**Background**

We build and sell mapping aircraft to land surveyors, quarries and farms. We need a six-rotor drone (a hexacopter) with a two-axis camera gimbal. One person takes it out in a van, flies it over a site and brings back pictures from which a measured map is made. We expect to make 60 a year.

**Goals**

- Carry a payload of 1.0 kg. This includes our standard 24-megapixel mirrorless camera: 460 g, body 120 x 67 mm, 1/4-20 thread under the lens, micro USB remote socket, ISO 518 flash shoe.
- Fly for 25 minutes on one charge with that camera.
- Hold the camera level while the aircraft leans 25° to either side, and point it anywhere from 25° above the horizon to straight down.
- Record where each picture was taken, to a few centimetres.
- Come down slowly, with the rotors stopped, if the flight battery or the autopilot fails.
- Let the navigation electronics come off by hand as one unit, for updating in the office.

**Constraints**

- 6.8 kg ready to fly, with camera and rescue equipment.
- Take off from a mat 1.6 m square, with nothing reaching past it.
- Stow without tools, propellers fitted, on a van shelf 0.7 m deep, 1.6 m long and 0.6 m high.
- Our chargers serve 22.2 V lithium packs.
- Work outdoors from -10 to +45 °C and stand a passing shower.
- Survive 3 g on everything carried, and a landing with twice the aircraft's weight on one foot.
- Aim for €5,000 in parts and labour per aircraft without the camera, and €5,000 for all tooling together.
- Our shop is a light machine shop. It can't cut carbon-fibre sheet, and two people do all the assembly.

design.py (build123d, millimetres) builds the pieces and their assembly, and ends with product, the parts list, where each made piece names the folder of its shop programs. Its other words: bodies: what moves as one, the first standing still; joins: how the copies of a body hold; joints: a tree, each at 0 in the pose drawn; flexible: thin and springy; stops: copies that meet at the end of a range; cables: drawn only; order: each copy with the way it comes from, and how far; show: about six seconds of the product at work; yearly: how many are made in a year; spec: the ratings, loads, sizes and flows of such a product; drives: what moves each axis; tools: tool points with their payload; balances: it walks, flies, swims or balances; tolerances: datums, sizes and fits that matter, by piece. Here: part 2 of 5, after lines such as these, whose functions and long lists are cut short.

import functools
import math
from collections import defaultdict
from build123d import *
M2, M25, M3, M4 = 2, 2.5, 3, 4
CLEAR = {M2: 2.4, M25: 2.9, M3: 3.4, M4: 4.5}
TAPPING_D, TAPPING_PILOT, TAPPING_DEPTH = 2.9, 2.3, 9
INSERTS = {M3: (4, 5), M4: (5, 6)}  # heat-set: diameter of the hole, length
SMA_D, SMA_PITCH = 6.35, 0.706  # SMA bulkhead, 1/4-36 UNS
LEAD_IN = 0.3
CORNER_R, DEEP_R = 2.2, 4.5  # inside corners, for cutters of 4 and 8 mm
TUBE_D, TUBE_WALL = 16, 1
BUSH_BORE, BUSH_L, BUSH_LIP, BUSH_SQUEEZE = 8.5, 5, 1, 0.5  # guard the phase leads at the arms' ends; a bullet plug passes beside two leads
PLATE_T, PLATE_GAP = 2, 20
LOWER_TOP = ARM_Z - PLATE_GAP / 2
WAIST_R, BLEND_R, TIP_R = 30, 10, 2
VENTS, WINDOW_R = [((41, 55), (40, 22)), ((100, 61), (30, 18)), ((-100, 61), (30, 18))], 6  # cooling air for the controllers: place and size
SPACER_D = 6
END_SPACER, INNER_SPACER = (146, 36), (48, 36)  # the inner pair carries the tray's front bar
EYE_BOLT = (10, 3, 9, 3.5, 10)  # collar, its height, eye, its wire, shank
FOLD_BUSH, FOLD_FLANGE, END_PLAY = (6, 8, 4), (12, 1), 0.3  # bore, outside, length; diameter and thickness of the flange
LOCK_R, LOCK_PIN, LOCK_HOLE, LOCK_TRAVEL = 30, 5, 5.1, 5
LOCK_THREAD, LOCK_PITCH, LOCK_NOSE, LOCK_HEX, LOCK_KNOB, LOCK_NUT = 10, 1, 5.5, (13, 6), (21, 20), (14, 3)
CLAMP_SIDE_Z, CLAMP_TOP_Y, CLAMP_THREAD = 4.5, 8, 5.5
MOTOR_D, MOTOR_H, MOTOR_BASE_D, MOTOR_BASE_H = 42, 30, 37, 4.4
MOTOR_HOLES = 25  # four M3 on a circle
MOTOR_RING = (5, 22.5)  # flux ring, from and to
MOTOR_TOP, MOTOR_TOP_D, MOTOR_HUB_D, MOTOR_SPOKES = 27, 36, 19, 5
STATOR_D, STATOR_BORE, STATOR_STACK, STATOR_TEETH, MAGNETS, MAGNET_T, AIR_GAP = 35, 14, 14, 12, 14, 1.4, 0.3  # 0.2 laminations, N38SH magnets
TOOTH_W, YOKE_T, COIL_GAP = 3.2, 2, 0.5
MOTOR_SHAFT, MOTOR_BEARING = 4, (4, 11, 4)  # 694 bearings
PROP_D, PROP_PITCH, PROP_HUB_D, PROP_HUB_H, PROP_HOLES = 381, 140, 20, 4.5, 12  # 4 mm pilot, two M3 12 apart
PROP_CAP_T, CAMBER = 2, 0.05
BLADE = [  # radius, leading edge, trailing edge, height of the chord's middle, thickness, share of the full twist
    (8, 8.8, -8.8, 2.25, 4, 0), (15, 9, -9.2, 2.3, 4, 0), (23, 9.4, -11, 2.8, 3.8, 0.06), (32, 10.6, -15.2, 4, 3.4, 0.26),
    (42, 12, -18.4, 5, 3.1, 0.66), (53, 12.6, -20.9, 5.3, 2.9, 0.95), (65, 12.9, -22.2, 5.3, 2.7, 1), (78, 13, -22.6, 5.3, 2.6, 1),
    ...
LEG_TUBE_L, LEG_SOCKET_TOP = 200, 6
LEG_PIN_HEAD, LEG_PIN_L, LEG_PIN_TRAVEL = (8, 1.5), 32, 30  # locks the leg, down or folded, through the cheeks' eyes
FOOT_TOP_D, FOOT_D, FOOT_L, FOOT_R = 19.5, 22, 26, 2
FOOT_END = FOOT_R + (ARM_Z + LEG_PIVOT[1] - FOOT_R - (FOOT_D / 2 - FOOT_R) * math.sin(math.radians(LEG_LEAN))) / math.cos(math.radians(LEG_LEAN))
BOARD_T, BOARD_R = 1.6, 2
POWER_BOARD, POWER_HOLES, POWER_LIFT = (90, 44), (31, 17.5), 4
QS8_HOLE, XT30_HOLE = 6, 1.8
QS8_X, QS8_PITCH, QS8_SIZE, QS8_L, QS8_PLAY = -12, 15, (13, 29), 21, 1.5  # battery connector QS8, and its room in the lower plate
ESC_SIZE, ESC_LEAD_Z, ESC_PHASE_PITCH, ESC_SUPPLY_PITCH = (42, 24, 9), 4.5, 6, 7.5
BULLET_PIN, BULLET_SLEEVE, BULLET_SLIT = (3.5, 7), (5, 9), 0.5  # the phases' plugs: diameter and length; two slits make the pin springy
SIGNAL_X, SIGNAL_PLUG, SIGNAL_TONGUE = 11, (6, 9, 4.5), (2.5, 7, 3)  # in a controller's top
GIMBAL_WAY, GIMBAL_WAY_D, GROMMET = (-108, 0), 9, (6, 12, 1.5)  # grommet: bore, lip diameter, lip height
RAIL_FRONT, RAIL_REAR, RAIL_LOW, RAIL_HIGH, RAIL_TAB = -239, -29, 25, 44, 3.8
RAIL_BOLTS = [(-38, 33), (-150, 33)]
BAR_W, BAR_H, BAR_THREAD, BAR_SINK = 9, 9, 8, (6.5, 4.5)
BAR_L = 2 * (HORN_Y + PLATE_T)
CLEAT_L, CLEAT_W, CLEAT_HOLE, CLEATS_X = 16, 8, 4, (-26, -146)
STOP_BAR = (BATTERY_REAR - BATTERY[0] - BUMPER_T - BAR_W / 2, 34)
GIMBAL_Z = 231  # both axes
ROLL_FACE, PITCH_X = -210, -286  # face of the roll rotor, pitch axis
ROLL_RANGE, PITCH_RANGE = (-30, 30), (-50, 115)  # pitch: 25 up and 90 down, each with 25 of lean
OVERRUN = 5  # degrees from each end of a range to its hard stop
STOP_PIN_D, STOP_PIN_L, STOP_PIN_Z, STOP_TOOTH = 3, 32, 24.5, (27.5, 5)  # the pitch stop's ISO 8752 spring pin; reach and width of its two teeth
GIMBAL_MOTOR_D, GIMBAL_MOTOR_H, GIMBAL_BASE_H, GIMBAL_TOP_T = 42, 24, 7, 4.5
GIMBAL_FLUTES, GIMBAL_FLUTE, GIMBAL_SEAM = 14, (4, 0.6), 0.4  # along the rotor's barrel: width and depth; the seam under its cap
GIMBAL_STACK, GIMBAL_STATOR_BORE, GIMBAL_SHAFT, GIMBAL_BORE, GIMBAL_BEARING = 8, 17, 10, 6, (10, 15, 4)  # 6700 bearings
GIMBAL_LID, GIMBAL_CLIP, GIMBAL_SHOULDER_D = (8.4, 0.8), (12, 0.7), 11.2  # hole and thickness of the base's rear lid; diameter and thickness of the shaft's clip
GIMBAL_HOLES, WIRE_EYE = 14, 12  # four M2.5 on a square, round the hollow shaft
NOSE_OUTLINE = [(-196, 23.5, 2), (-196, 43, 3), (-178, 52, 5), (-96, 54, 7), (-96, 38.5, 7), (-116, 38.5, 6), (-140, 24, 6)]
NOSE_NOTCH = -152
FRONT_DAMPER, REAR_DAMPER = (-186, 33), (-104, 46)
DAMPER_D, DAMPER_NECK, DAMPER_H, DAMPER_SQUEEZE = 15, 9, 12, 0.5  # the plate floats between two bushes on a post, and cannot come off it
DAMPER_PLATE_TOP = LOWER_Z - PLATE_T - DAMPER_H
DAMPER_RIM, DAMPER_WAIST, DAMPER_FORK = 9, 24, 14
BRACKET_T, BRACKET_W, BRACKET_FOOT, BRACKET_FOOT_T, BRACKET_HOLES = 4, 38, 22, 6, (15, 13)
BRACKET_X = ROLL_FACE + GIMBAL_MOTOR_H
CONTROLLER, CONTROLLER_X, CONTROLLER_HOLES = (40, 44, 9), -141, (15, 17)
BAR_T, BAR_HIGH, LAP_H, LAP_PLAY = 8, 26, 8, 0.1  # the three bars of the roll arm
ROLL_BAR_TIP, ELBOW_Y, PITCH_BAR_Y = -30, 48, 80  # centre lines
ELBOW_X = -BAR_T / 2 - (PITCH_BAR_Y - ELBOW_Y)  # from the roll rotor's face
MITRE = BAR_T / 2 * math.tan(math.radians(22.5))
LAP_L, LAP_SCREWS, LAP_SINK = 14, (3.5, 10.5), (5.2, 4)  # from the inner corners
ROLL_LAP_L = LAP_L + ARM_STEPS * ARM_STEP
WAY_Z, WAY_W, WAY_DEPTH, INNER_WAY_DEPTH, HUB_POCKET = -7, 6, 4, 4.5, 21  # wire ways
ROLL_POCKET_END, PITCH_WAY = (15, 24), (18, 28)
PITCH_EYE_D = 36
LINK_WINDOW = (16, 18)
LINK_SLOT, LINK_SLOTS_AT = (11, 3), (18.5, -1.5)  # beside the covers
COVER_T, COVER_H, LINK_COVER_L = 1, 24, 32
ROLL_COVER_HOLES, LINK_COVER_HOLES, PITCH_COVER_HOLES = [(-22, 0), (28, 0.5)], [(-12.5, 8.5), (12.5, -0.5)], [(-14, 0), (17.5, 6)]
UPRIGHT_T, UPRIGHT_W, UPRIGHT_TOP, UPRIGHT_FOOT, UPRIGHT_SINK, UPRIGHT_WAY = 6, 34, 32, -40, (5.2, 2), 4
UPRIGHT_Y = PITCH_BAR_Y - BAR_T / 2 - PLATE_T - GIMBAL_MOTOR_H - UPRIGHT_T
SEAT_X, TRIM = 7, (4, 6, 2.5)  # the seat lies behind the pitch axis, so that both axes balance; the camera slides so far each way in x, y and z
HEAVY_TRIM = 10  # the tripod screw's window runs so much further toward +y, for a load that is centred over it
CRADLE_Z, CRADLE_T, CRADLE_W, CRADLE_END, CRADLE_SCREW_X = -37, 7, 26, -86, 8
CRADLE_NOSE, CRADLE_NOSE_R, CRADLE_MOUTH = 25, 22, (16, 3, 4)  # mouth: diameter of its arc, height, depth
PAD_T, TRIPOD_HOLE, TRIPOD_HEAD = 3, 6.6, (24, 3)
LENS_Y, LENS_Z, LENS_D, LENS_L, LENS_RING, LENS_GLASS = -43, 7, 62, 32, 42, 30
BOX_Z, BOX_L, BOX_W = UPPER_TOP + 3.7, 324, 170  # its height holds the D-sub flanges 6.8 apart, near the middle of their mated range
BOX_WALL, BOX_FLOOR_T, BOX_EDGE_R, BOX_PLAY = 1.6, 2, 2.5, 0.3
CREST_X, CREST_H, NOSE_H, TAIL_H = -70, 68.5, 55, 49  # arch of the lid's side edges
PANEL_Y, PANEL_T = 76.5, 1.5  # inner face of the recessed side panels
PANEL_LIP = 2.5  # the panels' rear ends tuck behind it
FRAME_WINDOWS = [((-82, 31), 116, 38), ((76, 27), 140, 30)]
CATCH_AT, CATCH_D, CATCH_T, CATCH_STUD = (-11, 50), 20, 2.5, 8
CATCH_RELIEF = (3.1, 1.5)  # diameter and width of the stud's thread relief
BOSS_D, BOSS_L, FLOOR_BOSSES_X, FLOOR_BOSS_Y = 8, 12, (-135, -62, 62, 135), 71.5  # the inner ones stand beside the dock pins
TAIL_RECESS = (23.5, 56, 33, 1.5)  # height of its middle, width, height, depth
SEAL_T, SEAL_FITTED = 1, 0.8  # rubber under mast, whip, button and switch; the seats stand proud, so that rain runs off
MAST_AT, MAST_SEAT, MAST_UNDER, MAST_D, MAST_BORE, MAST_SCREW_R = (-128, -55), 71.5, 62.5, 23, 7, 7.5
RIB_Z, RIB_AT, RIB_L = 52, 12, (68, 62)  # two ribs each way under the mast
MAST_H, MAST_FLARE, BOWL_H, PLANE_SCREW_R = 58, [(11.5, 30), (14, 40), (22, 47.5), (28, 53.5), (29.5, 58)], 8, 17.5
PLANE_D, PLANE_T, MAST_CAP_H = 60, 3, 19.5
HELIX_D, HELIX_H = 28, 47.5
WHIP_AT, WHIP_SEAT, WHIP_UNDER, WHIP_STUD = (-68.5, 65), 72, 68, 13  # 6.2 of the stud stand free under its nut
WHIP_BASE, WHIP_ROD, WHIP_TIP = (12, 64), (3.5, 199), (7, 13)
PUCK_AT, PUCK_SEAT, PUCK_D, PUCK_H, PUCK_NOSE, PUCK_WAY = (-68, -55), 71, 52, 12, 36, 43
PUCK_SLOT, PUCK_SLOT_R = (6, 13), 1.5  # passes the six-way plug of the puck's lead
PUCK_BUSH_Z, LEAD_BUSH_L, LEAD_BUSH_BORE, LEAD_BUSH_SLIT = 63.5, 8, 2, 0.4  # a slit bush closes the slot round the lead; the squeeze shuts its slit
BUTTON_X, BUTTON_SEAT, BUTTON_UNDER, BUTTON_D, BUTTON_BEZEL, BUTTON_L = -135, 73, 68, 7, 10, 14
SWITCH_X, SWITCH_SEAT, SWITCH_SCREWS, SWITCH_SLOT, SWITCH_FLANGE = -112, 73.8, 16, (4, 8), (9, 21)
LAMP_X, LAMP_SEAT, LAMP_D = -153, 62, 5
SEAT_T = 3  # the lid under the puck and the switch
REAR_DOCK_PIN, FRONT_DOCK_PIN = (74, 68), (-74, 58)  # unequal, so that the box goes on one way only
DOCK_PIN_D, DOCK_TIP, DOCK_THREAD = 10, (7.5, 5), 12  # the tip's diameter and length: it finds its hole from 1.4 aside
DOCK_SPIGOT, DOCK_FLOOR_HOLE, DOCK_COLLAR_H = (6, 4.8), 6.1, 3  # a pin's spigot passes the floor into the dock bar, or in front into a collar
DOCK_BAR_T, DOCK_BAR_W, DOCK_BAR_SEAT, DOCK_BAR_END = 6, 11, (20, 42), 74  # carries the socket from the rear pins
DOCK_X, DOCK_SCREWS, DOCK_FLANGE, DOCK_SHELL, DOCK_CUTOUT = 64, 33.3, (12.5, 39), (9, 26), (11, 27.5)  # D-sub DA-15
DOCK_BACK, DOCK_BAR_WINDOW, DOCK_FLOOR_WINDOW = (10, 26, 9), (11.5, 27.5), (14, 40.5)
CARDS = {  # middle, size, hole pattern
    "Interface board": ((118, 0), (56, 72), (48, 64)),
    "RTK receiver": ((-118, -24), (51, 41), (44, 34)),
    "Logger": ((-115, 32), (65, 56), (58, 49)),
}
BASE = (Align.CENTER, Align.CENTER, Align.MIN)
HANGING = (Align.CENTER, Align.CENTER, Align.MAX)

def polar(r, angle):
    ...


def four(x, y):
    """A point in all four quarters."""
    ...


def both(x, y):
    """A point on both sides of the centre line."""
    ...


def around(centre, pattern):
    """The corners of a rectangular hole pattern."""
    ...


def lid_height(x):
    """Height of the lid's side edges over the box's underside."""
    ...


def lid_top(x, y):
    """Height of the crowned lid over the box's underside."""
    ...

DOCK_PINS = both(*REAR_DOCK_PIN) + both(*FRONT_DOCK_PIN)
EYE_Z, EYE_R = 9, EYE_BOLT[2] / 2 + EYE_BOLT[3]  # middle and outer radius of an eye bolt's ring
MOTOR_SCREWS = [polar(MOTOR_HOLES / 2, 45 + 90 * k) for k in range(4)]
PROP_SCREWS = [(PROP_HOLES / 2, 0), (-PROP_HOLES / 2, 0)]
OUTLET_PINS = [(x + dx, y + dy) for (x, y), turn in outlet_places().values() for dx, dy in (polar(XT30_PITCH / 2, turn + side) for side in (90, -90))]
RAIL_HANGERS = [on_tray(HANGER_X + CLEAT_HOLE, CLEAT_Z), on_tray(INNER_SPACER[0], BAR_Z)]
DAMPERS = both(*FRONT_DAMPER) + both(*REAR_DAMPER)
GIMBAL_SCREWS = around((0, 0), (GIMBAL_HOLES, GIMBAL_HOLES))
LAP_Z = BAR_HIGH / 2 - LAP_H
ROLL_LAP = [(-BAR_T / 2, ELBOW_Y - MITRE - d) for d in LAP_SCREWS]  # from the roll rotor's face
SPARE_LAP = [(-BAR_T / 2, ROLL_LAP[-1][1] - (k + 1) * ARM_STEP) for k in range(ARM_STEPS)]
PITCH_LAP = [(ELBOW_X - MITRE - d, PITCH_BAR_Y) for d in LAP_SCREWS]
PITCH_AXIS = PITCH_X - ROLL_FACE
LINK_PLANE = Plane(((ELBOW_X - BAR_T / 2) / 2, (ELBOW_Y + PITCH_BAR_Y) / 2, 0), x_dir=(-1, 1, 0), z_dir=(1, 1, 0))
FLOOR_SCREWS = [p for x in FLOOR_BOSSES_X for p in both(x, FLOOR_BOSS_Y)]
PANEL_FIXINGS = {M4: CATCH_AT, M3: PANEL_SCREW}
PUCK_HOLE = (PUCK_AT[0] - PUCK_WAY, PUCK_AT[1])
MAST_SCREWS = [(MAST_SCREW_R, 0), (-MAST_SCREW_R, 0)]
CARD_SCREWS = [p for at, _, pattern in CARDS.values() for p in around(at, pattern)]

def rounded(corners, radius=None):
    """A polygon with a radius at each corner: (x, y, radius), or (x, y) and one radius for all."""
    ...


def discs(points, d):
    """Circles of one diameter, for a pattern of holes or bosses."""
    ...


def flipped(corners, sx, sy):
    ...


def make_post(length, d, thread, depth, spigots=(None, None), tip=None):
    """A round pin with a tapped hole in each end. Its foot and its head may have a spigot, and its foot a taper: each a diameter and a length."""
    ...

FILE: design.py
def make_tray_rail():
    """Hangs from a bar and a cleat under the lower plate, by tabs whose different heights give the tray its slope."""
    round_end = (RAIL_HIGH - RAIL_LOW) / 2 - 1
    tabs = [c for x, h in RAIL_HANGERS for c in ((x + 4 * RAIL_TAB, RAIL_HIGH, CORNER_R), (x + RAIL_TAB, h + RAIL_TAB, RAIL_TAB),
                                                 (x - RAIL_TAB, h + RAIL_TAB, RAIL_TAB), (x - 4 * RAIL_TAB, RAIL_HIGH, CORNER_R))]
    with BuildPart() as rail:
        with BuildSketch():
            add(rounded([(RAIL_FRONT, RAIL_LOW, round_end), (RAIL_REAR, RAIL_LOW, round_end), (RAIL_REAR, RAIL_HIGH, round_end), *tabs, (RAIL_FRONT, RAIL_HIGH, round_end)]))
            add(discs([*RAIL_BOLTS, *RAIL_HANGERS, STOP_BAR], CLEAR[M3]), mode=Mode.SUBTRACT)
        extrude(amount=PLATE_T)
    return rail.part


def make_tray_bar():
    """Joins the rails: one hangs the tray's front from the frame, the other stops the battery."""
    with BuildPart() as bar:
        Box(BAR_W, BAR_L, BAR_H)
        with Locations(Plane.XZ.offset(BAR_L / 2), Plane.XZ.offset(-BAR_L / 2).reverse()):
            Hole(M3 / 2, BAR_THREAD)
        with Locations(*[Plane((x, y, -BAR_H / 2), z_dir=(0, 0, -1)) for x, y in both(0, INNER_SPACER[1])]):
            CounterBoreHole(CLEAR[M3] / 2, BAR_SINK[0] / 2, BAR_SINK[1])
    return bar.part


def make_tray_cleat():
    with BuildPart() as cleat:
        Box(CLEAT_L, CLEAT_W, CLEAT_W)
        with Locations((CLEAT_HOLE, 0, 0), Plane((-CLEAT_HOLE, 0, 0), z_dir=(0, 1, 0))):
            Hole(M3 / 2)
    return cleat.part


# ================================================================ gimbal
def make_nose_plate():
    half = [(NOSE_NOTCH, NOSE_OUTLINE[0][1], WINDOW_R), *NOSE_OUTLINE]
    with BuildPart() as plate:
        with BuildSketch():
            add(rounded(half + flipped(half, 1, -1)[::-1]))
            add(discs(DAMPERS + both(-END_SPACER[0], END_SPACER[1]), CLEAR[M3]), mode=Mode.SUBTRACT)
        extrude(amount=PLATE_T)
    return plate.part


def make_damper_plate():
    """Its tongue lies under the roll bar, which meets its edges just beyond the ends of the roll range."""
    (front_x, front_y), (rear_x, rear_y), rim = FRONT_DAMPER, REAR_DAMPER, DAMPER_RIM
    cos, sin = polar(1, ROLL_RANGE[1] + OVERRUN)
    tongue = ((GIMBAL_Z - DAMPER_PLATE_TOP) * cos - BAR_HIGH / 2) / sin
    half = [(ROLL_FACE - BAR_T, tongue, 1), (front_x - rim, tongue, WINDOW_R), (front_x - rim, front_y + rim, rim - 1), (front_x + rim / 2, front_y + rim, rim - 1),
            (front_x + 3 * rim, DAMPER_WAIST, BLEND_R), (rear_x - 4 * rim, DAMPER_WAIST, BLEND_R), (rear_x, rear_y + 1.5 * rim, rim - 1),
            (rear_x + 1.5 * rim, rear_y, rim - 1), (rear_x - 2 * rim, DAMPER_FORK, BLEND_R)]
    with BuildPart() as plate:
        with BuildSketch():
            add(rounded(half + flipped(half, 1, -1)[::-1]))
            add(discs(DAMPERS, DAMPER_NECK), mode=Mode.SUBTRACT)
            add(discs(both(BRACKET_X + BRACKET_HOLES[0], BRACKET_HOLES[1]), CLEAR[M3]), mode=Mode.SUBTRACT)
            add(discs([(CONTROLLER_X + x, y) for x, y in four(*CONTROLLER_HOLES)], CLEAR[M25]), mode=Mode.SUBTRACT)
        extrude(amount=PLATE_T)
    return plate.part


def make_pitch_stop():
    """Lies under the pitch motor's base. The cradle's pin meets its teeth just beyond the ends of the pitch range."""
    reach, width = STOP_TOOTH
    with BuildPart() as stop:
        with BuildSketch() as sketch:
            Circle(GIMBAL_MOTOR_D / 2)
            for end, side in zip(PITCH_RANGE, (-1, 1)):
                with Locations(Rot(0, 0, 90 + end + side * OVERRUN)), Locations((0, side * (STOP_PIN_D + width) / 2)):
                    RectangleRounded(reach, width, 1, align=(Align.MIN, Align.CENTER))
            fillet([v for v in sketch.vertices() if abs(math.hypot(v.X, v.Y) - GIMBAL_MOTOR_D / 2) < 1e-3 and abs(v.Y) > 1e-3], 1.6)
            Circle(WIRE_EYE / 2, mode=Mode.SUBTRACT)
            add(discs(GIMBAL_SCREWS, CLEAR[M25]), mode=Mode.SUBTRACT)
        extrude(amount=PLATE_T)
    return stop.part


def make_roll_bracket():
    """Origin: the roll axis, on the face that carries the motor."""
    drop = GIMBAL_Z - DAMPER_PLATE_TOP
    with BuildPart() as bracket:
        with BuildSketch(Plane.YZ):
            Circle(BRACKET_W / 2)
            Rectangle(BRACKET_W, drop, align=(Align.CENTER, Align.MAX))
            Circle(WIRE_EYE / 2, mode=Mode.SUBTRACT)
            add(discs(GIMBAL_SCREWS, CLEAR[M25]), mode=Mode.SUBTRACT)
        extrude(amount=BRACKET_T)
        with BuildSketch(Plane.XY.offset(-drop)):
            Rectangle(BRACKET_FOOT, BRACKET_W, align=(Align.MIN, Align.CENTER))
            add(discs(both(*BRACKET_HOLES), M3), mode=Mode.SUBTRACT)
        extrude(amount=BRACKET_FOOT_T)
    return bracket.part


def roll_way():
    """The roll bar's pocket, seen from the tail: room for the rotor's screws, then the wire way to the bar's end."""
    low, high, hub = WAY_Z - WAY_W / 2, WAY_Z + WAY_W / 2, HUB_POCKET / 2
    return rounded([(-hub, low, CORNER_R), (ELBOW_Y + WAY_W, low, CORNER_R), (ELBOW_Y + WAY_W, high, CORNER_R), (ROLL_POCKET_END[1], high, 0),
                    (ROLL_POCKET_END[0], CORNER_R, 0), (ROLL_POCKET_END[0], hub, CORNER_R), (-hub, hub, CORNER_R)])


def make_roll_bar():
    """Origin: the roll axis, on the rotor's face."""
    end, half = ELBOW_Y - MITRE - LAP_PLAY, BAR_HIGH / 2
    with BuildPart() as bar:
        with BuildSketch(Plane.YZ):
            add(rounded([(ROLL_BAR_TIP, -half, half - 1), (end, -half, 0), (end, half, 0), (ROLL_BAR_TIP, half, half - 1)]))
            with Locations((end - ROLL_LAP_L, LAP_Z)):
                Rectangle(ROLL_LAP_L, LAP_H, align=Align.MIN, mode=Mode.SUBTRACT)
            Circle(WIRE_EYE / 2, mode=Mode.SUBTRACT)
            add(discs(GIMBAL_SCREWS, CLEAR[M25]), mode=Mode.SUBTRACT)
            add(discs(ROLL_COVER_HOLES, M2), mode=Mode.SUBTRACT)
        extrude(amount=-BAR_T)
        with BuildSketch(Plane.YZ.offset(-BAR_T)):
            add(roll_way())
        extrude(amount=WAY_DEPTH, mode=Mode.SUBTRACT)
        with Locations(Plane.XY.offset(LAP_Z)), Locations(*ROLL_LAP):
            Hole(M25 / 2, CLAMP_THREAD)
    return bar.part


def link_plan(roll_lap, pitch_lap):
    """The corner link from above, reaching so far past its two inner corners."""
    half = BAR_T / 2
    start, end = ELBOW_Y - MITRE - roll_lap, ELBOW_X - MITRE - pitch_lap
    inner = [(end, PITCH_BAR_Y - half, 0), (ELBOW_X - MITRE, PITCH_BAR_Y - half, DEEP_R), (-BAR_T, ELBOW_Y - MITRE, DEEP_R), (-BAR_T, start, 0)]
    return rounded([(0, start, 0), (0, ELBOW_Y + MITRE, 0), (ELBOW_X + MITRE, PITCH_BAR_Y + half, 0), (end, PITCH_BAR_Y + half, 0),
                    *(inner if pitch_lap else inner[::3])])


def make_corner_link():
    """Origin as for the roll bar. Its two tongues lap over the roll bar and the pitch bar; the longer has spare holes, which lengthen the arm."""
    with BuildPart() as link:
        with BuildSketch(Plane.XY.offset(-BAR_HIGH / 2)):
            add(link_plan(0, 0))
        extrude(amount=BAR_HIGH)
        with BuildSketch(Plane.XY.offset(LAP_Z)):
            add(link_plan(ROLL_LAP_L, LAP_L))
        extrude(amount=LAP_H)
        with Locations(Plane.XY.offset(BAR_HIGH / 2)):
            with Locations(*ROLL_LAP, *PITCH_LAP):
                CounterBoreHole(CLEAR[M25] / 2, LAP_SINK[0] / 2, LAP_SINK[1], LAP_H)
            with Locations(*SPARE_LAP):
                Hole(CLEAR[M25] / 2, LAP_H)
        with BuildSketch(LINK_PLANE):
            with Locations((0, WAY_Z)):
                Rectangle(2 * PITCH_BAR_Y, WAY_W)
        extrude(amount=-BAR_T, mode=Mode.SUBTRACT)
        with BuildSketch(LINK_PLANE):
            with Locations((0, WAY_Z + (LINK_WINDOW[1] - WAY_W) / 2)):
                RectangleRounded(*LINK_WINDOW, CORNER_R)
            with Locations(*[(side * LINK_SLOTS_AT[0], LINK_SLOTS_AT[1]) for side in (1, -1)]):
                SlotOverall(*LINK_SLOT, rotation=90)
            add(discs(LINK_COVER_HOLES, M2))
        extrude(amount=BAR_T, both=True, mode=Mode.SUBTRACT)
    return link.part


PITCH_BAR_END = ELBOW_X - MITRE - LAP_PLAY - PITCH_AXIS  # from the pitch axis


def pitch_way():
    """The pitch bar's outer pocket: room for the stator's screws, and the wire way that leads to it."""
    low, high, hub = WAY_Z - WAY_W / 2, WAY_Z + WAY_W / 2, HUB_POCKET / 2
    return rounded([(-hub, low, CORNER_R), (PITCH_WAY[1], low, CORNER_R), (PITCH_WAY[1], high, CORNER_R), (PITCH_WAY[0], high, 0),
                    (hub, 2 * WAY_DEPTH + high, 0), (hub, hub, CORNER_R), (-hub, hub, CORNER_R)])


def inner_way():
    """The wire way on the pitch bar's inner face; it opens into the outer one."""
    low, high, end = WAY_Z - WAY_W / 2, WAY_Z + WAY_W / 2, PITCH_BAR_END + WAY_W
    return rounded([(PITCH_WAY[0], low), (end, low), (end, high), (PITCH_WAY[0], high)], CORNER_R)


def eye_and_neck(d, length, height):
    """A round end with a neck along +x."""
    with BuildSketch(mode=Mode.PRIVATE) as sketch:
        Circle(d / 2)
        Rectangle(length, height, align=(Align.MIN, Align.CENTER))
        fillet([v for v in sketch.vertices() if 0 < v.X < d / 2 and abs(abs(v.Y) - height / 2) < 1e-3], WINDOW_R)
    return sketch.sketch


def make_pitch_bar():
    """Origin: the pitch axis, in the middle of the bar."""
    with BuildPart() as bar:
        with BuildSketch(Plane.XZ):
            add(eye_and_neck(PITCH_EYE_D, PITCH_BAR_END, BAR_HIGH))
            with Locations((PITCH_BAR_END - LAP_L, LAP_Z)):
                Rectangle(LAP_L, LAP_H, align=Align.MIN, mode=Mode.SUBTRACT)
            Circle(WIRE_EYE / 2, mode=Mode.SUBTRACT)
            add(discs(GIMBAL_SCREWS, CLEAR[M25]), mode=Mode.SUBTRACT)
            add(discs(PITCH_COVER_HOLES, M2), mode=Mode.SUBTRACT)
        extrude(amount=BAR_T / 2, both=True)
        with BuildSketch(Plane.XZ.offset(-BAR_T / 2)):
            add(pitch_way())
        extrude(amount=WAY_DEPTH, mode=Mode.SUBTRACT)
        with BuildSketch(Plane.XZ.offset(BAR_T / 2)):
            add(inner_way())
        extrude(amount=-INNER_WAY_DEPTH, mode=Mode.SUBTRACT)
        with Locations(*[(x - PITCH_AXIS, 0, LAP_Z) for x, _ in PITCH_LAP]):
            Hole(M25 / 2, CLAMP_THREAD)
    return bar.part


def make_roll_cover():
    """The four middle holes let a key reach the rotor's screws."""
    end, half = ELBOW_Y - MITRE - LAP_L - 0.5, COVER_H / 2
    with BuildPart() as cover:
        with BuildSketch():
            add(rounded([(ROLL_BAR_TIP + 1, -half, half - 1), (end, -half, 1), (end, half, 1), (ROLL_BAR_TIP + 1, half, half - 1)]))
            add(discs(ROLL_COVER_HOLES + GIMBAL_SCREWS, CLEAR[M2]), mode=Mode.SUBTRACT)
        extrude(amount=COVER_T)
    return cover.part


def make_link_cover():
    with BuildPart() as cover:
        with BuildSketch():
            RectangleRounded(LINK_COVER_L, COVER_H, 1)
            add(discs(LINK_COVER_HOLES, CLEAR[M2]), mode=Mode.SUBTRACT)
        extrude(amount=COVER_T)
    return cover.part


def make_pitch_cover():
    with BuildPart() as cover:
        with BuildSketch():
            add(eye_and_neck(PITCH_EYE_D - 2, PITCH_BAR_END - LAP_L - 0.5, COVER_H))
            add(discs(PITCH_COVER_HOLES, CLEAR[M2]), mode=Mode.SUBTRACT)
        extrude(amount=COVER_T)
    return cover.part


CRADLE_SCREWS = [(SEAT_X + x, CRADLE_Z + CRADLE_T / 2) for x in (CRADLE_SCREW_X, -CRADLE_SCREW_X)]
UPRIGHT_LEAN = math.degrees(math.atan2(SEAT_X, -CRADLE_SCREWS[0][1]))  # of its wire way, which passes between the screws
TRIM_SLOT = (2 * TRIM[2] + CLEAR[M3], CLEAR[M3])
TRIPOD_WINDOW, TRIPOD_WINDOW_Y = (2 * TRIM[0] + TRIPOD_HOLE, 2 * TRIM[1] + HEAVY_TRIM + TRIPOD_HOLE, TRIPOD_HOLE / 2), LENS_Y + HEAVY_TRIM / 2


def make_cradle_upright():
    """Origin: the pitch axis, on the face toward the camera. The base is set for height in its two slots."""
    half = UPRIGHT_W / 2
    with BuildPart() as upright:
        with BuildSketch(Plane.XZ):
            add(rounded([(SEAT_X - half, UPRIGHT_FOOT, TIP_R), (SEAT_X + half, UPRIGHT_FOOT, TIP_R), (half, 0, WAIST_R), (half, UPRIGHT_TOP, half - 1),
                         (-half, UPRIGHT_TOP, half - 1), (-half, 0, WAIST_R)]))
            Circle(WIRE_EYE / 2, mode=Mode.SUBTRACT)
            add(discs([(0, STOP_PIN_Z)], STOP_PIN_D), mode=Mode.SUBTRACT)
            with Locations(*CRADLE_SCREWS):
                SlotOverall(*TRIM_SLOT, rotation=90, mode=Mode.SUBTRACT)
        extrude(amount=-UPRIGHT_T)
        with Locations(Plane.XZ), Locations(*GIMBAL_SCREWS):
            CounterBoreHole(CLEAR[M25] / 2, UPRIGHT_SINK[0] / 2, UPRIGHT_SINK[1])
        with Locations(Rot(0, -UPRIGHT_LEAN, 0)):
            Box(UPRIGHT_WAY, 2 * WAY_DEPTH, UPRIGHT_W - UPRIGHT_FOOT, align=HANGING, mode=Mode.SUBTRACT)
    return upright.part


def cradle_plan(inset):
    """The camera's seat, with a nose under the lens, and the window in which the tripod screw is set for balance."""
    half = CRADLE_W / 2 - inset
    with BuildSketch(mode=Mode.PRIVATE) as sketch:
        add(rounded([(half, UPRIGHT_Y - inset, 0), (-half, UPRIGHT_Y - inset, 0), (-half, LENS_Y + CRADLE_NOSE, WINDOW_R),
                     (inset - CRADLE_NOSE - WINDOW_R / 2, LENS_Y, CRADLE_NOSE_R), (-half, LENS_Y - CRADLE_NOSE, WINDOW_R),
                     (-half, CRADLE_END + inset, TIP_R), (half, CRADLE_END + inset, TIP_R)]))
        with Locations((0, TRIPOD_WINDOW_Y)):
            RectangleRounded(*TRIPOD_WINDOW, mode=Mode.SUBTRACT)
    return sketch.sketch


def make_cradle_base():
    with BuildPart() as base:
        extrude(cradle_plan(0), CRADLE_T)
        with Locations(*[Plane((x - SEAT_X, UPRIGHT_Y, CRADLE_T / 2), z_dir=(0, 1, 0)) for x, _ in CRADLE_SCREWS]):
            Hole(M3 / 2, BAR_THREAD)
        with Locations((0, CRADLE_END + CRADLE_MOUTH[2] - CRADLE_MOUTH[0] / 2, CRADLE_T / 2)):  # takes the end of a lens strap
            Cylinder(CRADLE_MOUTH[0] / 2, CRADLE_MOUTH[1], mode=Mode.SUBTRACT)
    return base.part


def make_camera_pad():
    with BuildPart() as pad:
        extrude(cradle_plan(1), PAD_T)
    return pad.part


# ================================================================ avionics box
@functools.cache
def box_body(wall, extra=0):
    """The box's outside, or its room within so much wall, reaching `extra` past the open sides and underside."""
    half, sections = BOX_W / 2 + extra, []
    for k in range(13):
        x = (BOX_L / 2 - wall) * (k / 6 - 1)
        roof = [(x, y, lid_top(x, y) - wall) for y in (-half, -half / 2, 0, half / 2, half)]
        walls = [roof[-1], (x, half, -extra), (x, -half, -extra), roof[0]]
        sections.append(Wire([Edge.make_three_point_arc(*roof[:3]), Edge.make_three_point_arc(*roof[2:]), *map(Edge.make_line, walls, walls[1:])]))
    return Solid.make_loft(sections)


def puck_slot(grow):
    with BuildSketch(mode=Mode.PRIVATE) as sketch:
        RectangleRounded(PUCK_SLOT[0] + 2 * grow, PUCK_SLOT[1] + 2 * grow, PUCK_SLOT_R + grow)
    return sketch.sketch

def make_lead_bush():
    with BuildPart() as bush:
        with BuildSketch():
            add(puck_slot(BUSH_SQUEEZE / 2))
            Circle(LEAD_BUSH_BORE / 2, mode=Mode.SUBTRACT)
            Rectangle(PUCK_SLOT[0], LEAD_BUSH_SLIT, align=(Align.MIN, Align.CENTER), mode=Mode.SUBTRACT)
        extrude(amount=LEAD_BUSH_L)
    return bush.part


def make_hood():
    """Lid, nose and tail in one, with a frame behind each side panel and a flat seat for each fitting."""
    seats = [(MAST_AT, MAST_UNDER, MAST_SEAT, MAST_D), (WHIP_AT, WHIP_UNDER, WHIP_SEAT, WHIP_BASE[0]), ((BUTTON_X, 0), BUTTON_UNDER, BUTTON_SEAT, BUTTON_BEZEL)]
    switch_screws = both(SWITCH_X, SWITCH_SCREWS / 2)
    with BuildPart() as lining:  # all that grows inward from the skin
        for sy in (1, -1):
            side = Plane((0, sy * PANEL_Y, 0), x_dir=(1, 0, 0), z_dir=(0, -1, 0))
            with BuildSketch(side):
                with Locations((0, BOX_FLOOR_T)):
                    Rectangle(BOX_L, 2 * CREST_H, align=(Align.CENTER, Align.MIN))
                for at, length, height in FRAME_WINDOWS:
                    with Locations(at):
                        RectangleRounded(length, height, WINDOW_R, mode=Mode.SUBTRACT)
            extrude(amount=sy * BOX_WALL)
            for thread_d, at in PANEL_FIXINGS.items():
                extrude(side * discs([at], 2 * INSERTS[thread_d][0] + 1), sy * (INSERTS[thread_d][1] + 3))
            with Locations((BOX_L / 2, sy * (PANEL_Y + PANEL_T + BOX_PLAY + BOX_WALL / 2), BOX_FLOOR_T + BOX_PLAY)):
                Box(2 * (BOX_WALL + PANEL_LIP), BOX_WALL, CREST_H, align=BASE)
        for offset in (RIB_AT, -RIB_AT):
            with Locations((MAST_AT[0], MAST_AT[1] + offset, RIB_Z)):
                Box(RIB_L[0], BOX_WALL, CREST_H, align=BASE)
            with Locations((MAST_AT[0] + offset, RIB_L[1] / 2 - PANEL_Y, RIB_Z)):
                Box(BOX_WALL, RIB_L[1], CREST_H, align=BASE)
        extrude(Pos(*PUCK_HOLE, PUCK_BUSH_Z) * puck_slot(BOX_WALL + 0.5), BOSS_L)
        extrude(Plane.XY.offset(BOX_FLOOR_T) * discs(FLOOR_SCREWS, BOSS_D), BOSS_L)
        for at, under, _, d in [*seats, (PUCK_AT, PUCK_SEAT - SEAT_T, PUCK_SEAT, PUCK_D)]:
            extrude(Plane.XY.offset(under) * discs([at], d + 2 * BOX_WALL + 1), BOSS_L)
        with Locations((SWITCH_X, 0, SWITCH_SEAT - SEAT_T)):
            Box(BOSS_L, SWITCH_SCREWS + BOSS_D, BOSS_L, align=BASE)
        extrude(Plane.XY.offset(LAMP_SEAT) * discs([(LAMP_X, 0)], BOSS_D + 1), BOSS_L)
        with Locations((BOX_L / 2, 0, TAIL_RECESS[0])):
            Box(2 * (BOX_WALL + TAIL_RECESS[3]), TAIL_RECESS[1] + 2 * BOX_WALL, TAIL_RECESS[2] + 2 * BOX_WALL)
        add(box_body(BOX_WALL / 2, 2), mode=Mode.INTERSECT)
    with BuildPart() as hood:
        add(box_body(0))
        fillet([edge for face in hood.faces().filter_by(Axis.X) for edge in face.edges().sort_by(Axis.Z)[-2:]], BOX_EDGE_R)
        add(box_body(BOX_WALL, 1), mode=Mode.SUBTRACT)
        add(lining.part)
        with BuildSketch(Plane.YZ.offset(BOX_L / 2)):
            with Locations((0, TAIL_RECESS[0])):
                RectangleRounded(*TAIL_RECESS[1:3], 1)
        extrude(amount=-TAIL_RECESS[3], mode=Mode.SUBTRACT)
        for at, under, top, d in seats:
            extrude(Plane.XY.offset(under) * discs([at], d + 2 * BOX_PLAY), top - under)
        extrude(Plane.XY.offset(PUCK_SEAT) * discs([PUCK_AT], PUCK_D + 2 * BOX_PLAY), BOSS_L, mode=Mode.SUBTRACT)
        extrude(Plane.XY.offset(SWITCH_SEAT) * discs(switch_screws, 2 * M2 + 2 * BOX_PLAY), BOSS_L, mode=Mode.SUBTRACT)
        with BuildSketch(Plane.XY.offset(NOSE_H)):
            add(discs([MAST_AT, WHIP_AT], SMA_D + BOX_PLAY))
            add(discs([(MAST_AT[0] + x, MAST_AT[1]) for x, _ in MAST_SCREWS], CLEAR[M3]))
            add(Pos(*PUCK_HOLE) * puck_slot(0))
            add(discs([(LAMP_X, 0)], LAMP_D + BOX_PLAY))
            add(discs([(BUTTON_X, 0)], BUTTON_D + BOX_PLAY))
            add(discs(switch_screws, CLEAR[M2]))
            with Locations((SWITCH_X, 0)):
                Rectangle(*SWITCH_SLOT)
        extrude(amount=NOSE_H, mode=Mode.SUBTRACT)
        extrude(Plane.XY.offset(BOX_FLOOR_T) * discs(FLOOR_SCREWS, TAPPING_PILOT), TAPPING_DEPTH, mode=Mode.SUBTRACT)
        for sy in (1, -1):
            for thread_d, at in PANEL_FIXINGS.items():
                hole, length = INSERTS[thread_d]
                extrude(Plane.XZ.offset(sy * PANEL_Y) * discs([at], hole), -sy * (length + 1.5), mode=Mode.SUBTRACT)
    return hood.part


def make_box_floor():
    with BuildPart() as floor:
        with BuildSketch():
            RectangleRounded(BOX_L - 2 * (BOX_WALL + BOX_PLAY), BOX_W, 1)
            with Locations((DOCK_X, 0)):
                RectangleRounded(*DOCK_FLOOR_WINDOW, CORNER_R, mode=Mode.SUBTRACT)
            add(discs(CARD_SCREWS, CLEAR[M25]), mode=Mode.SUBTRACT)
            add(discs(FLOOR_SCREWS, CLEAR[M3]), mode=Mode.SUBTRACT)
            add(discs(DOCK_PINS, DOCK_FLOOR_HOLE), mode=Mode.SUBTRACT)
        extrude(amount=BOX_FLOOR_T)
    return floor.part


def make_side_panel():
    end, low = BOX_L / 2 - BOX_WALL - BOX_PLAY, BOX_FLOOR_T + BOX_PLAY
    top = lambda x: (x, lid_height(x) - BOX_WALL - BOX_PLAY)
    with BuildPart() as panel:
        with BuildSketch():
            with BuildLine():
                Polyline(top(-end), (-end, low), (end, low), top(end))
                ThreePointArc(top(end), top((end + CREST_X) / 2), top(CREST_X))
                ThreePointArc(top(CREST_X), top((CREST_X - end) / 2), top(-end))
            make_face()
            for thread_d, at in PANEL_FIXINGS.items():
                add(discs([at], CLEAR[thread_d]), mode=Mode.SUBTRACT)
        extrude(amount=PANEL_T)
    return panel.part


def make_panel_catch():
    """A finger disc with an M4 stud, which holds the side panel."""
    with BuildPart() as catch:
        Cylinder(CATCH_D / 2, CATCH_T, align=BASE)
        chamfer(catch.edges().group_by(Axis.Z)[-1], 2 * LEAD_IN)
        Cylinder(M4 / 2, CATCH_STUD, align=HANGING)
        chamfer(catch.edges().group_by(Axis.Z)[0], LEAD_IN)
        Cylinder(M4 / 2, CATCH_RELIEF[1], align=HANGING, mode=Mode.SUBTRACT)
        Cylinder(CATCH_RELIEF[0] / 2, CATCH_RELIEF[1], align=HANGING)
    return catch.part


def make_dock_pin():
    """Locates the box through the upper plate; a thumb screw draws it down on the lower plate."""
    return make_post(BOX_Z - LOWER_TOP, DOCK_PIN_D, M4, DOCK_THREAD, (None, DOCK_SPIGOT), DOCK_TIP)


def make_dock_bar():
    """Lies on the box's floor, on the spigots of the rear pins; it places the socket from them, and drives it home as they are drawn down."""
    (pin_x, pin_y), (width, length), half = REAR_DOCK_PIN, DOCK_BAR_SEAT, DOCK_BAR_W / 2
    side = [(DOCK_X + width / 2, length / 2, BLEND_R), (pin_x + half, pin_y - half, BLEND_R), (pin_x + half, DOCK_BAR_END, 4),
            (pin_x - half, DOCK_BAR_END, 4), (pin_x - half, pin_y - half, BLEND_R), (DOCK_X - width / 2, length / 2, BLEND_R)]
    with BuildPart() as bar:
        with BuildSketch():
            add(rounded(side + flipped(side, 1, -1)[::-1]))
            with Locations((DOCK_X, 0)):
                RectangleRounded(*DOCK_BAR_WINDOW, CORNER_R, mode=Mode.SUBTRACT)
            add(discs(both(DOCK_X, DOCK_SCREWS / 2), M3), mode=Mode.SUBTRACT)
            add(discs(both(pin_x, pin_y), DOCK_SPIGOT[0]), mode=Mode.SUBTRACT)
        extrude(amount=DOCK_BAR_T)
    return bar.part


def make_mast():
    rim = MAST_FLARE[-1][0]
    with BuildPart() as mast:
        with BuildSketch(Plane.XZ):
            with BuildLine():
                Spline(*MAST_FLARE, tangents=((0, 1), (0.15, 1)))
                Polyline(MAST_FLARE[-1], (rim - 3, MAST_H), (PLANE_SCREW_R, MAST_H - BOWL_H), (MAST_BORE / 2, MAST_H - 2 * BOWL_H),
                         (MAST_BORE / 2, 0), (MAST_D / 2, 0), MAST_FLARE[0])
            make_face()
        revolve(axis=Axis.Z)
        extrude(Plane.XY.offset(MAST_H) * discs(both(0, PLANE_SCREW_R), BOSS_D - 1), -BOWL_H - 2.5)
        with Locations(Plane.XY.offset(MAST_H)), Locations(*both(0, PLANE_SCREW_R)):
            Hole(TAPPING_PILOT / 2, TAPPING_DEPTH - 1.5)
        with Locations(Plane.XY.reverse()), Locations(*MAST_SCREWS):
            Hole(TAPPING_PILOT / 2, TAPPING_DEPTH)
    return mast.part


def make_mast_gasket():
    with BuildPart() as gasket:
        with BuildSketch():
            Circle(MAST_D / 2)
            Circle(MAST_BORE / 2, mode=Mode.SUBTRACT)
            add(discs(MAST_SCREWS, CLEAR[M3]), mode=Mode.SUBTRACT)
        extrude(amount=SEAL_T)
    return gasket.part


def make_ground_plane():
    with BuildPart() as plane:
        Cylinder(PLANE_D / 2, PLANE_T, align=BASE)
        chamfer(plane.edges().group_by(Axis.Z)[-1], LEAD_IN)
        Hole(SMA_D / 2)
        with Locations(*both(0, PLANE_SCREW_R)):
            Hole(CLEAR[M3] / 2)
    return plane.part


def make_mast_cap():
    """A hollow dome, bonded round the foot of the RTK antenna; it unscrews with it from the jack and frees the screws below."""
    rim, neck = PLANE_D / 2 - LEAD_IN, (HELIX_D + BOX_PLAY) / 2
    with BuildPart() as cap:
        with BuildSketch(Plane.XZ):
            with BuildLine():
                TangentArc((rim, 0), (neck, MAST_CAP_H), tangent=(0, 1))
                Line((neck, MAST_CAP_H), (neck, MAST_CAP_H - BOX_WALL))
                TangentArc((rim - SEAT_T, 0), (neck, MAST_CAP_H - BOX_WALL), tangent=(0, 1))
                Line((rim - SEAT_T, 0), (rim, 0))
            make_face()
        revolve(axis=Axis.Z)
    return cap.part


def make_card(size, holes, d):
    with BuildPart() as card:
        with BuildSketch():
            RectangleRounded(*size, BOARD_R)
            add(discs(holes, d), mode=Mode.SUBTRACT)
        extrude(amount=BOARD_T)
    return card.part


def make_power_board():
    with BuildPart() as board:
        add(make_card(POWER_BOARD, four(*POWER_HOLES), M3 + 0.2))
        with Locations(*both(QS8_X, QS8_PITCH / 2)):
            Hole(QS8_HOLE / 2)
        with Locations(*OUTLET_PINS):
            Hole(XT30_HOLE / 2)
    return board.part


def make_interface_board():
    _, size, pattern = CARDS["Interface board"]
    return make_card(size, around((0, 0), pattern), M25 + 0.2)


# ================================================================ bought: fasteners
BUTTON_HEADS = {M25: (4.7, 1.4, 1.5), M3: (5.7, 1.65, 2), M4: (7.6, 2.2, 2.5)}  # ISO 7380: diameter, height, key
CAP_HEADS = {M25: (4.5, 2.5, 2), M3: (5.5, 3, 2.5)}  # ISO 4762
PAN_HEADS = {M2: (4, 1.6), TAPPING_D: (5.5, 2.2)}


def make_button_screw(d, length):
    head, height, key = BUTTON_HEADS[d]
    with BuildPart() as screw:
        with BuildSketch(Plane.XZ):
            with BuildLine():
                Polyline((0.7 * key, height), (0, height), (0, -length), (d / 2, -length), (d / 2, 0), (head / 2, 0), (head / 2, 0.15 * height))
                RadiusArc((head / 2, 0.15 * height), (0.7 * key, height), -0.6 * head)
            make_face()
        revolve(axis=Axis.Z)
        with BuildSketch(Plane.XY.offset(height)):
            RegularPolygon(key / 2, 6, major_radius=False)
        extrude(amount=-0.6 * height, mode=Mode.SUBTRACT)
    return screw.part


def make_cap_screw(d, length):
    head, height, key = CAP_HEADS[d]
    with BuildPart() as screw:
        Cylinder(head / 2, height, align=BASE)
        Cylinder(d / 2, length, align=HANGING)
        with BuildSketch(Plane.XY.offset(height)):
            RegularPolygon(key / 2, 6, major_radius=False)
        extrude(amount=-0.55 * height, mode=Mode.SUBTRACT)
    return screw.part


def make_pan_screw(d, length):
    head, height = PAN_HEADS[d]
    with BuildPart() as screw:
        Cylinder(head / 2, height, align=BASE)
        fillet(screw.edges().group_by(Axis.Z)[-1], height / 2)
        Cylinder(d / 2, length, align=HANGING)
        with Locations((0, 0, height)):
            for turn in (0, 90):
                Box(head / 2, d / 4, height, rotation=(0, 0, turn), mode=Mode.SUBTRACT)
    return screw.part


def make_thumb_screw(d, length, head, height, collar=0):
    with BuildPart() as screw:
        Cylinder(head / 4, height, align=BASE)
        with Locations((0, 0, collar)):
            Cylinder(head / 2, height - collar, align=BASE)
        chamfer(screw.edges().group_by(Axis.Z)[-1], LEAD_IN)
        Cylinder(d / 2, length, align=HANGING)
    return screw.part


def make_hexagon(d, flats, height, collar=0):
    """A nut, or a tapped standoff; a lock nut has a collar."""
    with BuildPart() as nut:
        with BuildSketch():
            RegularPolygon(flats / 2, 6, major_radius=False)
        extrude(amount=height - collar)
        Cylinder(flats / 2 - 0.15, height, align=BASE)
        Hole(d / 2)
    return nut.part


def make_ring(bore, outside, height):
    """A washer, round spacer, bush or small bearing."""
    with BuildPart() as ring:
        Cylinder(outside / 2, height, align=BASE)
        Hole(bore / 2)
    return ring.part


def make_insert(d):
    hole, length = INSERTS[d]
    with BuildPart() as insert:
        Cylinder(hole / 2, length, align=HANGING)
        Hole(d / 2)
    return insert.part


def make_fold_bush():
    """The underside of its flange lies on z = 0."""
    (bore, outside, length), (flange, thickness) = FOLD_BUSH, FOLD_FLANGE
    with BuildPart() as bush:
        Cylinder(flange / 2, thickness, align=BASE)
        Cylinder(outside / 2, length - thickness, align=HANGING)
        chamfer(bush.edges().group_by(Axis.Z)[0], LEAD_IN)
        with Locations((0, 0, thickness)):
            CounterSinkHole(bore / 2, bore / 2 + LEAD_IN, length, 90)
    return bush.part


def make_pin(d, length, wall):
    """A slotted spring pin as driven in; it stands on z = 0."""
    with BuildPart() as pin:
        Cylinder(d / 2, length, align=BASE)
        chamfer(pin.edges().filter_by(GeomType.CIRCLE), LEAD_IN)
        Hole(d / 2 - wall)
        Box(d, 0.6 * wall, length, align=(Align.MIN, Align.CENTER, Align.MIN), mode=Mode.SUBTRACT)
    return pin.part


def make_eye_bolt():
    collar, height, eye, wire, shank = EYE_BOLT
    with BuildPart() as bolt:
        Cylinder(collar / 2, height, align=BASE)
        Cylinder(M4 / 2, shank, align=HANGING)
        with Locations((0, 0, EYE_Z)):
            Torus((eye + wire) / 2, wire / 2, rotation=(90, 0, 0))
    return bolt.part


def make_leg_pin():
    """Pushed out by its tip, then drawn by its head."""
    with BuildPart() as pin:  # the sprung ball near the tip, which keeps it in, is left out
        Cylinder(LEG_PIN_HEAD[0] / 2, LEG_PIN_HEAD[1], align=BASE)
        Cylinder(LOCK_PIN / 2, LEG_PIN_L, align=HANGING)
        ends = pin.edges().group_by(Axis.Z)
        chamfer(ends[0] + ends[-1], 2 * LEAD_IN)
    return pin.part


def make_lock_body():
    with BuildPart() as body:
        Cylinder(LOCK_THREAD / 2, LOCK_NOSE, align=HANGING)
        with BuildSketch():
            RegularPolygon(LOCK_HEX[0] / 2, 6, major_radius=False)
        extrude(amount=LOCK_HEX[1])
        Hole(LOCK_PIN / 2 + 0.03)
    return body.part


def make_lock_pin():
    low, r, height = LOCK_HEX[1] + 0.3, LOCK_KNOB[0] / 2, LOCK_KNOB[1]
    with BuildPart() as pin:
        with BuildSketch(Plane.XZ):
            with BuildLine():
                Polyline((0, low + height), (0, -LOCK_NOSE - LOCK_TRAVEL), (LOCK_PIN / 2 - LEAD_IN, -LOCK_NOSE - LOCK_TRAVEL),
                         (LOCK_PIN / 2, LEAD_IN - LOCK_NOSE - LOCK_TRAVEL), (LOCK_PIN / 2, low), (0.6 * r, low))
                RadiusArc((0.6 * r, low), (r, low + 0.65 * height), 2 * r)
                RadiusArc((r, low + 0.65 * height), (0, low + height), -1.15 * r)
            make_face()
        revolve(axis=Axis.Z)
    return pin.part


def make_loop(width, height, band, thickness):
    """A strap or tie, drawn tight round a section of that width and height."""
    with BuildPart() as loop:
        with BuildSketch(Plane.YZ):
            RectangleRounded(width + 2 * thickness, height + 2 * thickness, 1.5 * thickness)
            Rectangle(width, height, mode=Mode.SUBTRACT)
        extrude(amount=band / 2, both=True)
    return loop.part


def make_block(size, radius, holes=(), d=0, depth=0):
    """A cased or sleeved module that stands on z = 0, with tapped holes in its underside."""
    with BuildPart() as block:
        with BuildSketch():
            RectangleRounded(*size[:2], radius)
        extrude(amount=size[2])
        chamfer(block.edges().group_by(Axis.Z)[-1], min(radius, size[2]) / 4)
        if holes:
            extrude(discs(holes, d), depth, mode=Mode.SUBTRACT)
    return block.part


# ================================================================ bought: motors and propellers
STATOR_Z = (MOTOR_RING[0] + MOTOR_RING[1]) / 2  # middle of the stack
MOTOR_BEARINGS_Z = (1, MOTOR_RING[1] - MOTOR_BEARING[2] - 1)
GIMBAL_STATOR_Z = (GIMBAL_BASE_H + GIMBAL_MOTOR_H - GIMBAL_TOP_T) / 2
GIMBAL_BEARINGS_Z = (GIMBAL_LID[1] + 1, GIMBAL_MOTOR_H - GIMBAL_TOP_T - GIMBAL_BEARING[2] - 0.5)


def make_motor_base():
    _, seat, width = MOTOR_BEARING
    with BuildPart() as base:
        with BuildSketch():
            Circle(MOTOR_BASE_D / 2)
            with PolarLocations(MOTOR_HOLES / 2, 4):
                SlotOverall(9, 5, rotation=90, mode=Mode.SUBTRACT)  # cooling air
            add(discs(MOTOR_SCREWS, M3), mode=Mode.SUBTRACT)
        extrude(amount=MOTOR_BASE_H)
        Cylinder(STATOR_BORE / 2, MOTOR_BEARINGS_Z[1] + width, align=BASE)
        Hole(seat / 2 - 1)
        Cylinder(seat / 2, MOTOR_BEARINGS_Z[0] + width, align=BASE, mode=Mode.SUBTRACT)
        with Locations((0, 0, MOTOR_BEARINGS_Z[1])):  # the land between the two seats takes the thrust
            Cylinder(seat / 2, width, align=BASE, mode=Mode.SUBTRACT)
    return base.part


def make_stator(stack, bore):
    """Twelve laminated teeth, each with its coil; z = 0 in the middle of the stack."""
    r, root = STATOR_D / 2, bore / 2 + YOKE_T
    with BuildPart() as stator:
        with BuildSketch():
            Circle(r)
            Circle(r - 1.2, mode=Mode.SUBTRACT)
            with PolarLocations(r, STATOR_TEETH, 180 / STATOR_TEETH):
                Rectangle(4, 1.6, mode=Mode.SUBTRACT)
            with PolarLocations((r + bore / 2) / 2, STATOR_TEETH):
                Rectangle(r - bore / 2 - 1, TOOTH_W)
            Circle(root)
            Circle(bore / 2, mode=Mode.SUBTRACT)
        extrude(amount=stack / 2, both=True)
        with BuildSketch():  # the coils fill the slots
            Circle(r - 1.5)
            Circle(root + COIL_GAP, mode=Mode.SUBTRACT)
            with PolarLocations(r / 2, STATOR_TEETH, 180 / STATOR_TEETH):
                Rectangle(r, COIL_GAP, mode=Mode.SUBTRACT)
        extrude(amount=stack / 2 + 1.5, both=True)
    return stator.part


def magnet_ring():
    """Section of a rotor's steel ring and its magnets."""
    inner = STATOR_D / 2 + AIR_GAP
    with BuildSketch(mode=Mode.PRIVATE) as sketch:
        Circle(MOTOR_D / 2)
        Circle(inner, mode=Mode.SUBTRACT)
        with PolarLocations(inner, MAGNETS):
            Rectangle(2 * MAGNET_T, 1.6, mode=Mode.SUBTRACT)
    return sketch.sketch


def make_flux_ring():
    with BuildPart() as ring:
        extrude(Plane.XY.offset(MOTOR_RING[0]) * magnet_ring(), MOTOR_RING[1] - MOTOR_RING[0])
    return ring.part


def make_motor_bell():
    """The spoked top with the propeller's seat, and the shaft with its clip under the lower bearing."""
    low, r, shaft, seat = MOTOR_RING[1], MOTOR_D / 2, MOTOR_SHAFT / 2, MOTOR_BEARINGS_Z[1] + MOTOR_BEARING[2]
    with BuildPart() as bell:
        with BuildSketch(Plane.XZ):
            Polygon((0, 0.2), (shaft + 1, 0.2), (shaft + 1, MOTOR_BEARINGS_Z[0] - 0.1), (shaft, MOTOR_BEARINGS_Z[0] - 0.1), (shaft, seat), (shaft + 1, seat),
                    (shaft + 1, low + 0.5), (MOTOR_HUB_D / 2, low + 0.5), (MOTOR_HUB_D / 2 + 1, MOTOR_TOP - 1.8), (MOTOR_TOP_D / 2 - 1.5, MOTOR_TOP - 1.8),
                    (r - 2.5, low), (r, low), (r, low + 1), (MOTOR_TOP_D / 2, MOTOR_TOP), (MOTOR_HUB_D / 2, MOTOR_TOP), (MOTOR_HUB_D / 2, MOTOR_H),
                    (shaft, MOTOR_H), (shaft, MOTOR_H + PROP_HUB_H - 1), (0, MOTOR_H + PROP_HUB_H - 1), align=None)
        revolve(axis=Axis.Z)
        with BuildSketch(Plane.XY.offset(low)):
            with PolarLocations(0, MOTOR_SPOKES):
                SlotArc(CenterArc((0, 0), (MOTOR_TOP_D + MOTOR_HUB_D) / 4, 0, 36, mode=Mode.PRIVATE), 5.5)
        extrude(amount=MOTOR_H, mode=Mode.SUBTRACT)
        with Locations(Plane.XY.offset(MOTOR_H)), Locations(*PROP_SCREWS):
            Hole(M3 / 2, 6.5)
    return bell.part


@functools.cache
def make_propeller():
    """Turns anticlockwise, seen from above."""
    sections = []
    for r, leading, trailing, height, thickness, twist in BLADE:
        angle = twist * math.atan(PROP_PITCH / (2 * math.pi * r))
        chord = Plane((r, (leading + trailing) / 2, height), x_dir=(0, math.cos(angle), math.sin(angle)), z_dir=(1, 0, 0))
        half = (leading - trailing) / 2 / math.cos(angle)
        face = lambda side: [chord.from_local_coords((side * half * math.cos(t), side * thickness / 2 * math.sin(t) + twist * CAMBER * half * math.sin(t) ** 2))
                             for t in (k * math.pi / 6 for k in range(7))]
        sections.append(Wire([Edge.make_spline(face(side), parameters=list(range(7))) for side in (1, -1)]))
    blade = Solid.make_loft(sections)
    with BuildPart() as propeller:
        Cylinder(PROP_HUB_D / 2, PROP_HUB_H, align=BASE)
        with Locations((0, 0, PROP_HUB_H / 2)):
            Box(2 * BLADE[0][0] + 1, PROP_HUB_D - 1.5, PROP_HUB_H)
        with PolarLocations(0, 2):
            add(blade)
        Hole(MOTOR_SHAFT / 2 + 0.02)
        with Locations(*PROP_SCREWS):
            Hole(CLEAR[M3] / 2)
    return propeller.part


def make_pusher_propeller():
    with BuildPart() as propeller:
        add(mirror(make_propeller(), Plane.XZ, mode=Mode.PRIVATE))
    return propeller.part


def make_gimbal_base():
    """Holds the encoder and carries the stator on its bearing tube."""
    _, seat, width = GIMBAL_BEARING
    with BuildPart() as base:
        Cylinder(GIMBAL_MOTOR_D / 2, GIMBAL_BASE_H, align=BASE)
        chamfer(base.edges().group_by(Axis.Z)[0], 1)
        Cylinder(GIMBAL_STATOR_BORE / 2, GIMBAL_BEARINGS_Z[1] + width, align=BASE)
        Hole(GIMBAL_LID[0] / 2)
        with Locations((0, 0, GIMBAL_LID[1])):  # the lid over the rear bearing and the clip is one with the base
            Cylinder(seat / 2 - 1, GIMBAL_MOTOR_H, align=BASE, mode=Mode.SUBTRACT)
        for z in GIMBAL_BEARINGS_Z:
            with Locations((0, 0, z)):
                Cylinder(seat / 2, width, align=BASE, mode=Mode.SUBTRACT)
        extrude(discs(GIMBAL_SCREWS, M25), GIMBAL_TOP_T + 0.5, mode=Mode.SUBTRACT)
    return base.part


def make_gimbal_bell():
    """The rotor, with its hollow shaft held between a shoulder on the front bearing and a clip behind the rear one."""
    low, end, seat = GIMBAL_MOTOR_H - GIMBAL_TOP_T, GIMBAL_BEARINGS_Z[0] - 0.1 - GIMBAL_CLIP[1], GIMBAL_BEARINGS_Z[1] + GIMBAL_BEARING[2]
    with BuildPart() as bell:
        with Locations((0, 0, low)):
            Cylinder(GIMBAL_MOTOR_D / 2, GIMBAL_TOP_T, align=BASE)
        chamfer(bell.edges().group_by(Axis.Z)[-1], 1.5)
        extrude(Plane.XY.offset(low) * magnet_ring(), GIMBAL_BASE_H + 0.5 - low)
        with BuildSketch(Plane.XY.offset(low)):
            Circle(GIMBAL_MOTOR_D)
            Circle(GIMBAL_MOTOR_D / 2 - GIMBAL_SEAM, mode=Mode.SUBTRACT)
        extrude(amount=GIMBAL_SEAM, mode=Mode.SUBTRACT)
        with BuildSketch(Plane.XY.offset(low)):
            with PolarLocations((GIMBAL_MOTOR_D + GIMBAL_FLUTE[0]) / 2 - GIMBAL_FLUTE[1], GIMBAL_FLUTES, 180 / GIMBAL_FLUTES):
                Circle(GIMBAL_FLUTE[0] / 2)
        extrude(amount=-low, mode=Mode.SUBTRACT)
        with Locations((0, 0, end)):
            Cylinder(GIMBAL_SHAFT / 2, low, align=BASE)
            Cylinder(GIMBAL_CLIP[0] / 2, GIMBAL_CLIP[1], align=BASE)
        with Locations((0, 0, seat)):
            Cylinder(GIMBAL_SHOULDER_D / 2, low - seat, align=BASE)
        Hole(GIMBAL_BORE / 2)
        extrude(Plane.XY.offset(low) * discs(GIMBAL_SCREWS, M25), GIMBAL_TOP_T, mode=Mode.SUBTRACT)
    return bell.part


# ================================================================ bought: airframe fittings
def make_foot():
    """A rubber ferrule; z = 0 at the end of the tube."""
    sole = FOOT_END - LEG_SOCKET_TOP - LEG_TUBE_L
    with BuildPart() as foot:
        with BuildSketch(Plane.XZ):
            add(rounded([(0, -sole, 0), (FOOT_D / 2, -sole, FOOT_R), (FOOT_D / 2, FOOT_R + 1 - sole, 0), (FOOT_TOP_D / 2, FOOT_L - sole, 0.6),
                         (TUBE_D / 2, FOOT_L - sole, 0), (TUBE_D / 2, 0, 0), (0, 0, 0)]))
        revolve(axis=Axis.Z)
    return foot.part


def make_tube_bush():
    """z = 0 at the end of the tube, the lip above it."""
    with BuildPart() as bush:
        Cylinder(TUBE_D / 2 - LEAD_IN, BUSH_LIP, align=BASE)
        Cylinder(TUBE_D / 2 - TUBE_WALL + BUSH_SQUEEZE / 2, BUSH_L, align=HANGING)
        Hole(BUSH_BORE / 2)
    return bush.part


def make_grommet():
    bore, lip_d, lip = GROMMET
    with BuildPart() as grommet:
        Cylinder(GIMBAL_WAY_D / 2, PLATE_T)
        with Locations((0, 0, (PLATE_T + lip) / 2), (0, 0, -(PLATE_T + lip) / 2)):
            Cylinder(lip_d / 2, lip)
        Hole(bore / 2)
    return grommet.part


def make_damper():
    """The upper bush, at its free length; it stands on the damper plate, with its neck through it."""
    with BuildPart() as damper:
        Cylinder(DAMPER_D / 2, DAMPER_H + DAMPER_SQUEEZE, align=BASE)
        chamfer(damper.edges().group_by(Axis.Z)[-1], 1)
        Cylinder(DAMPER_NECK / 2, PLATE_T, align=HANGING)
        Hole(SPACER_D / 2)
    return damper.part


def make_speed_controller():
    """Sleeved, with its capacitors at the supply end (-x), three bullet sockets in the other end and the signal's socket in its top."""
    length, width, height = ESC_SIZE
    with BuildPart() as esc:
        with BuildSketch(Plane.XZ):
            with Locations((0, height / 2)):
                RectangleRounded(length, height, 2)
        extrude(amount=width / 2, both=True)
        with Locations((height - length / 2, 0, height)):
            Cylinder(1.2, width, rotation=(90, 0, 0), mode=Mode.SUBTRACT)
        with Locations(Plane.YZ.offset(length / 2)), Locations((0, ESC_LEAD_Z)), GridLocations(ESC_PHASE_PITCH, 0, 3, 1):
            Hole(BULLET_PIN[0] / 2, BULLET_PIN[1] + 0.5)
        with Locations((SIGNAL_X, 0, height)):
            Box(*SIGNAL_TONGUE, align=HANGING, mode=Mode.SUBTRACT)
    return esc.part


def make_phase_plug():
    """A bullet plug with its sleeve on z = 0; the sprung pin is drawn a little larger than its socket."""
    with BuildPart() as plug:
        Cylinder(BULLET_SLEEVE[0] / 2, BULLET_SLEEVE[1], align=BASE)
        Cylinder(BULLET_PIN[0] / 2 + 0.02, BULLET_PIN[1], align=HANGING)
        ends = plug.edges().group_by(Axis.Z)
        chamfer(ends[0] + ends[-1], 2 * LEAD_IN)
        with Locations((0, 0, -1)):
            for turn in (0, 90):
                Box(BULLET_SLEEVE[0], BULLET_SLIT, BULLET_PIN[1], rotation=(0, 0, turn), align=HANGING, mode=Mode.SUBTRACT)
    return plug.part


def keyed_section(size, inset):
    """Of an XT30 or a QS8: its round end keys the plug, and is the minus pole, toward -y."""
    half_w, half_l = size[0] / 2 - inset, size[1] / 2 - inset
    return rounded([(-half_w, -half_l, half_w - 0.5), (half_w, -half_l, half_w - 0.5), (half_w, half_l, 0.6), (-half_w, half_l, 0.6)])
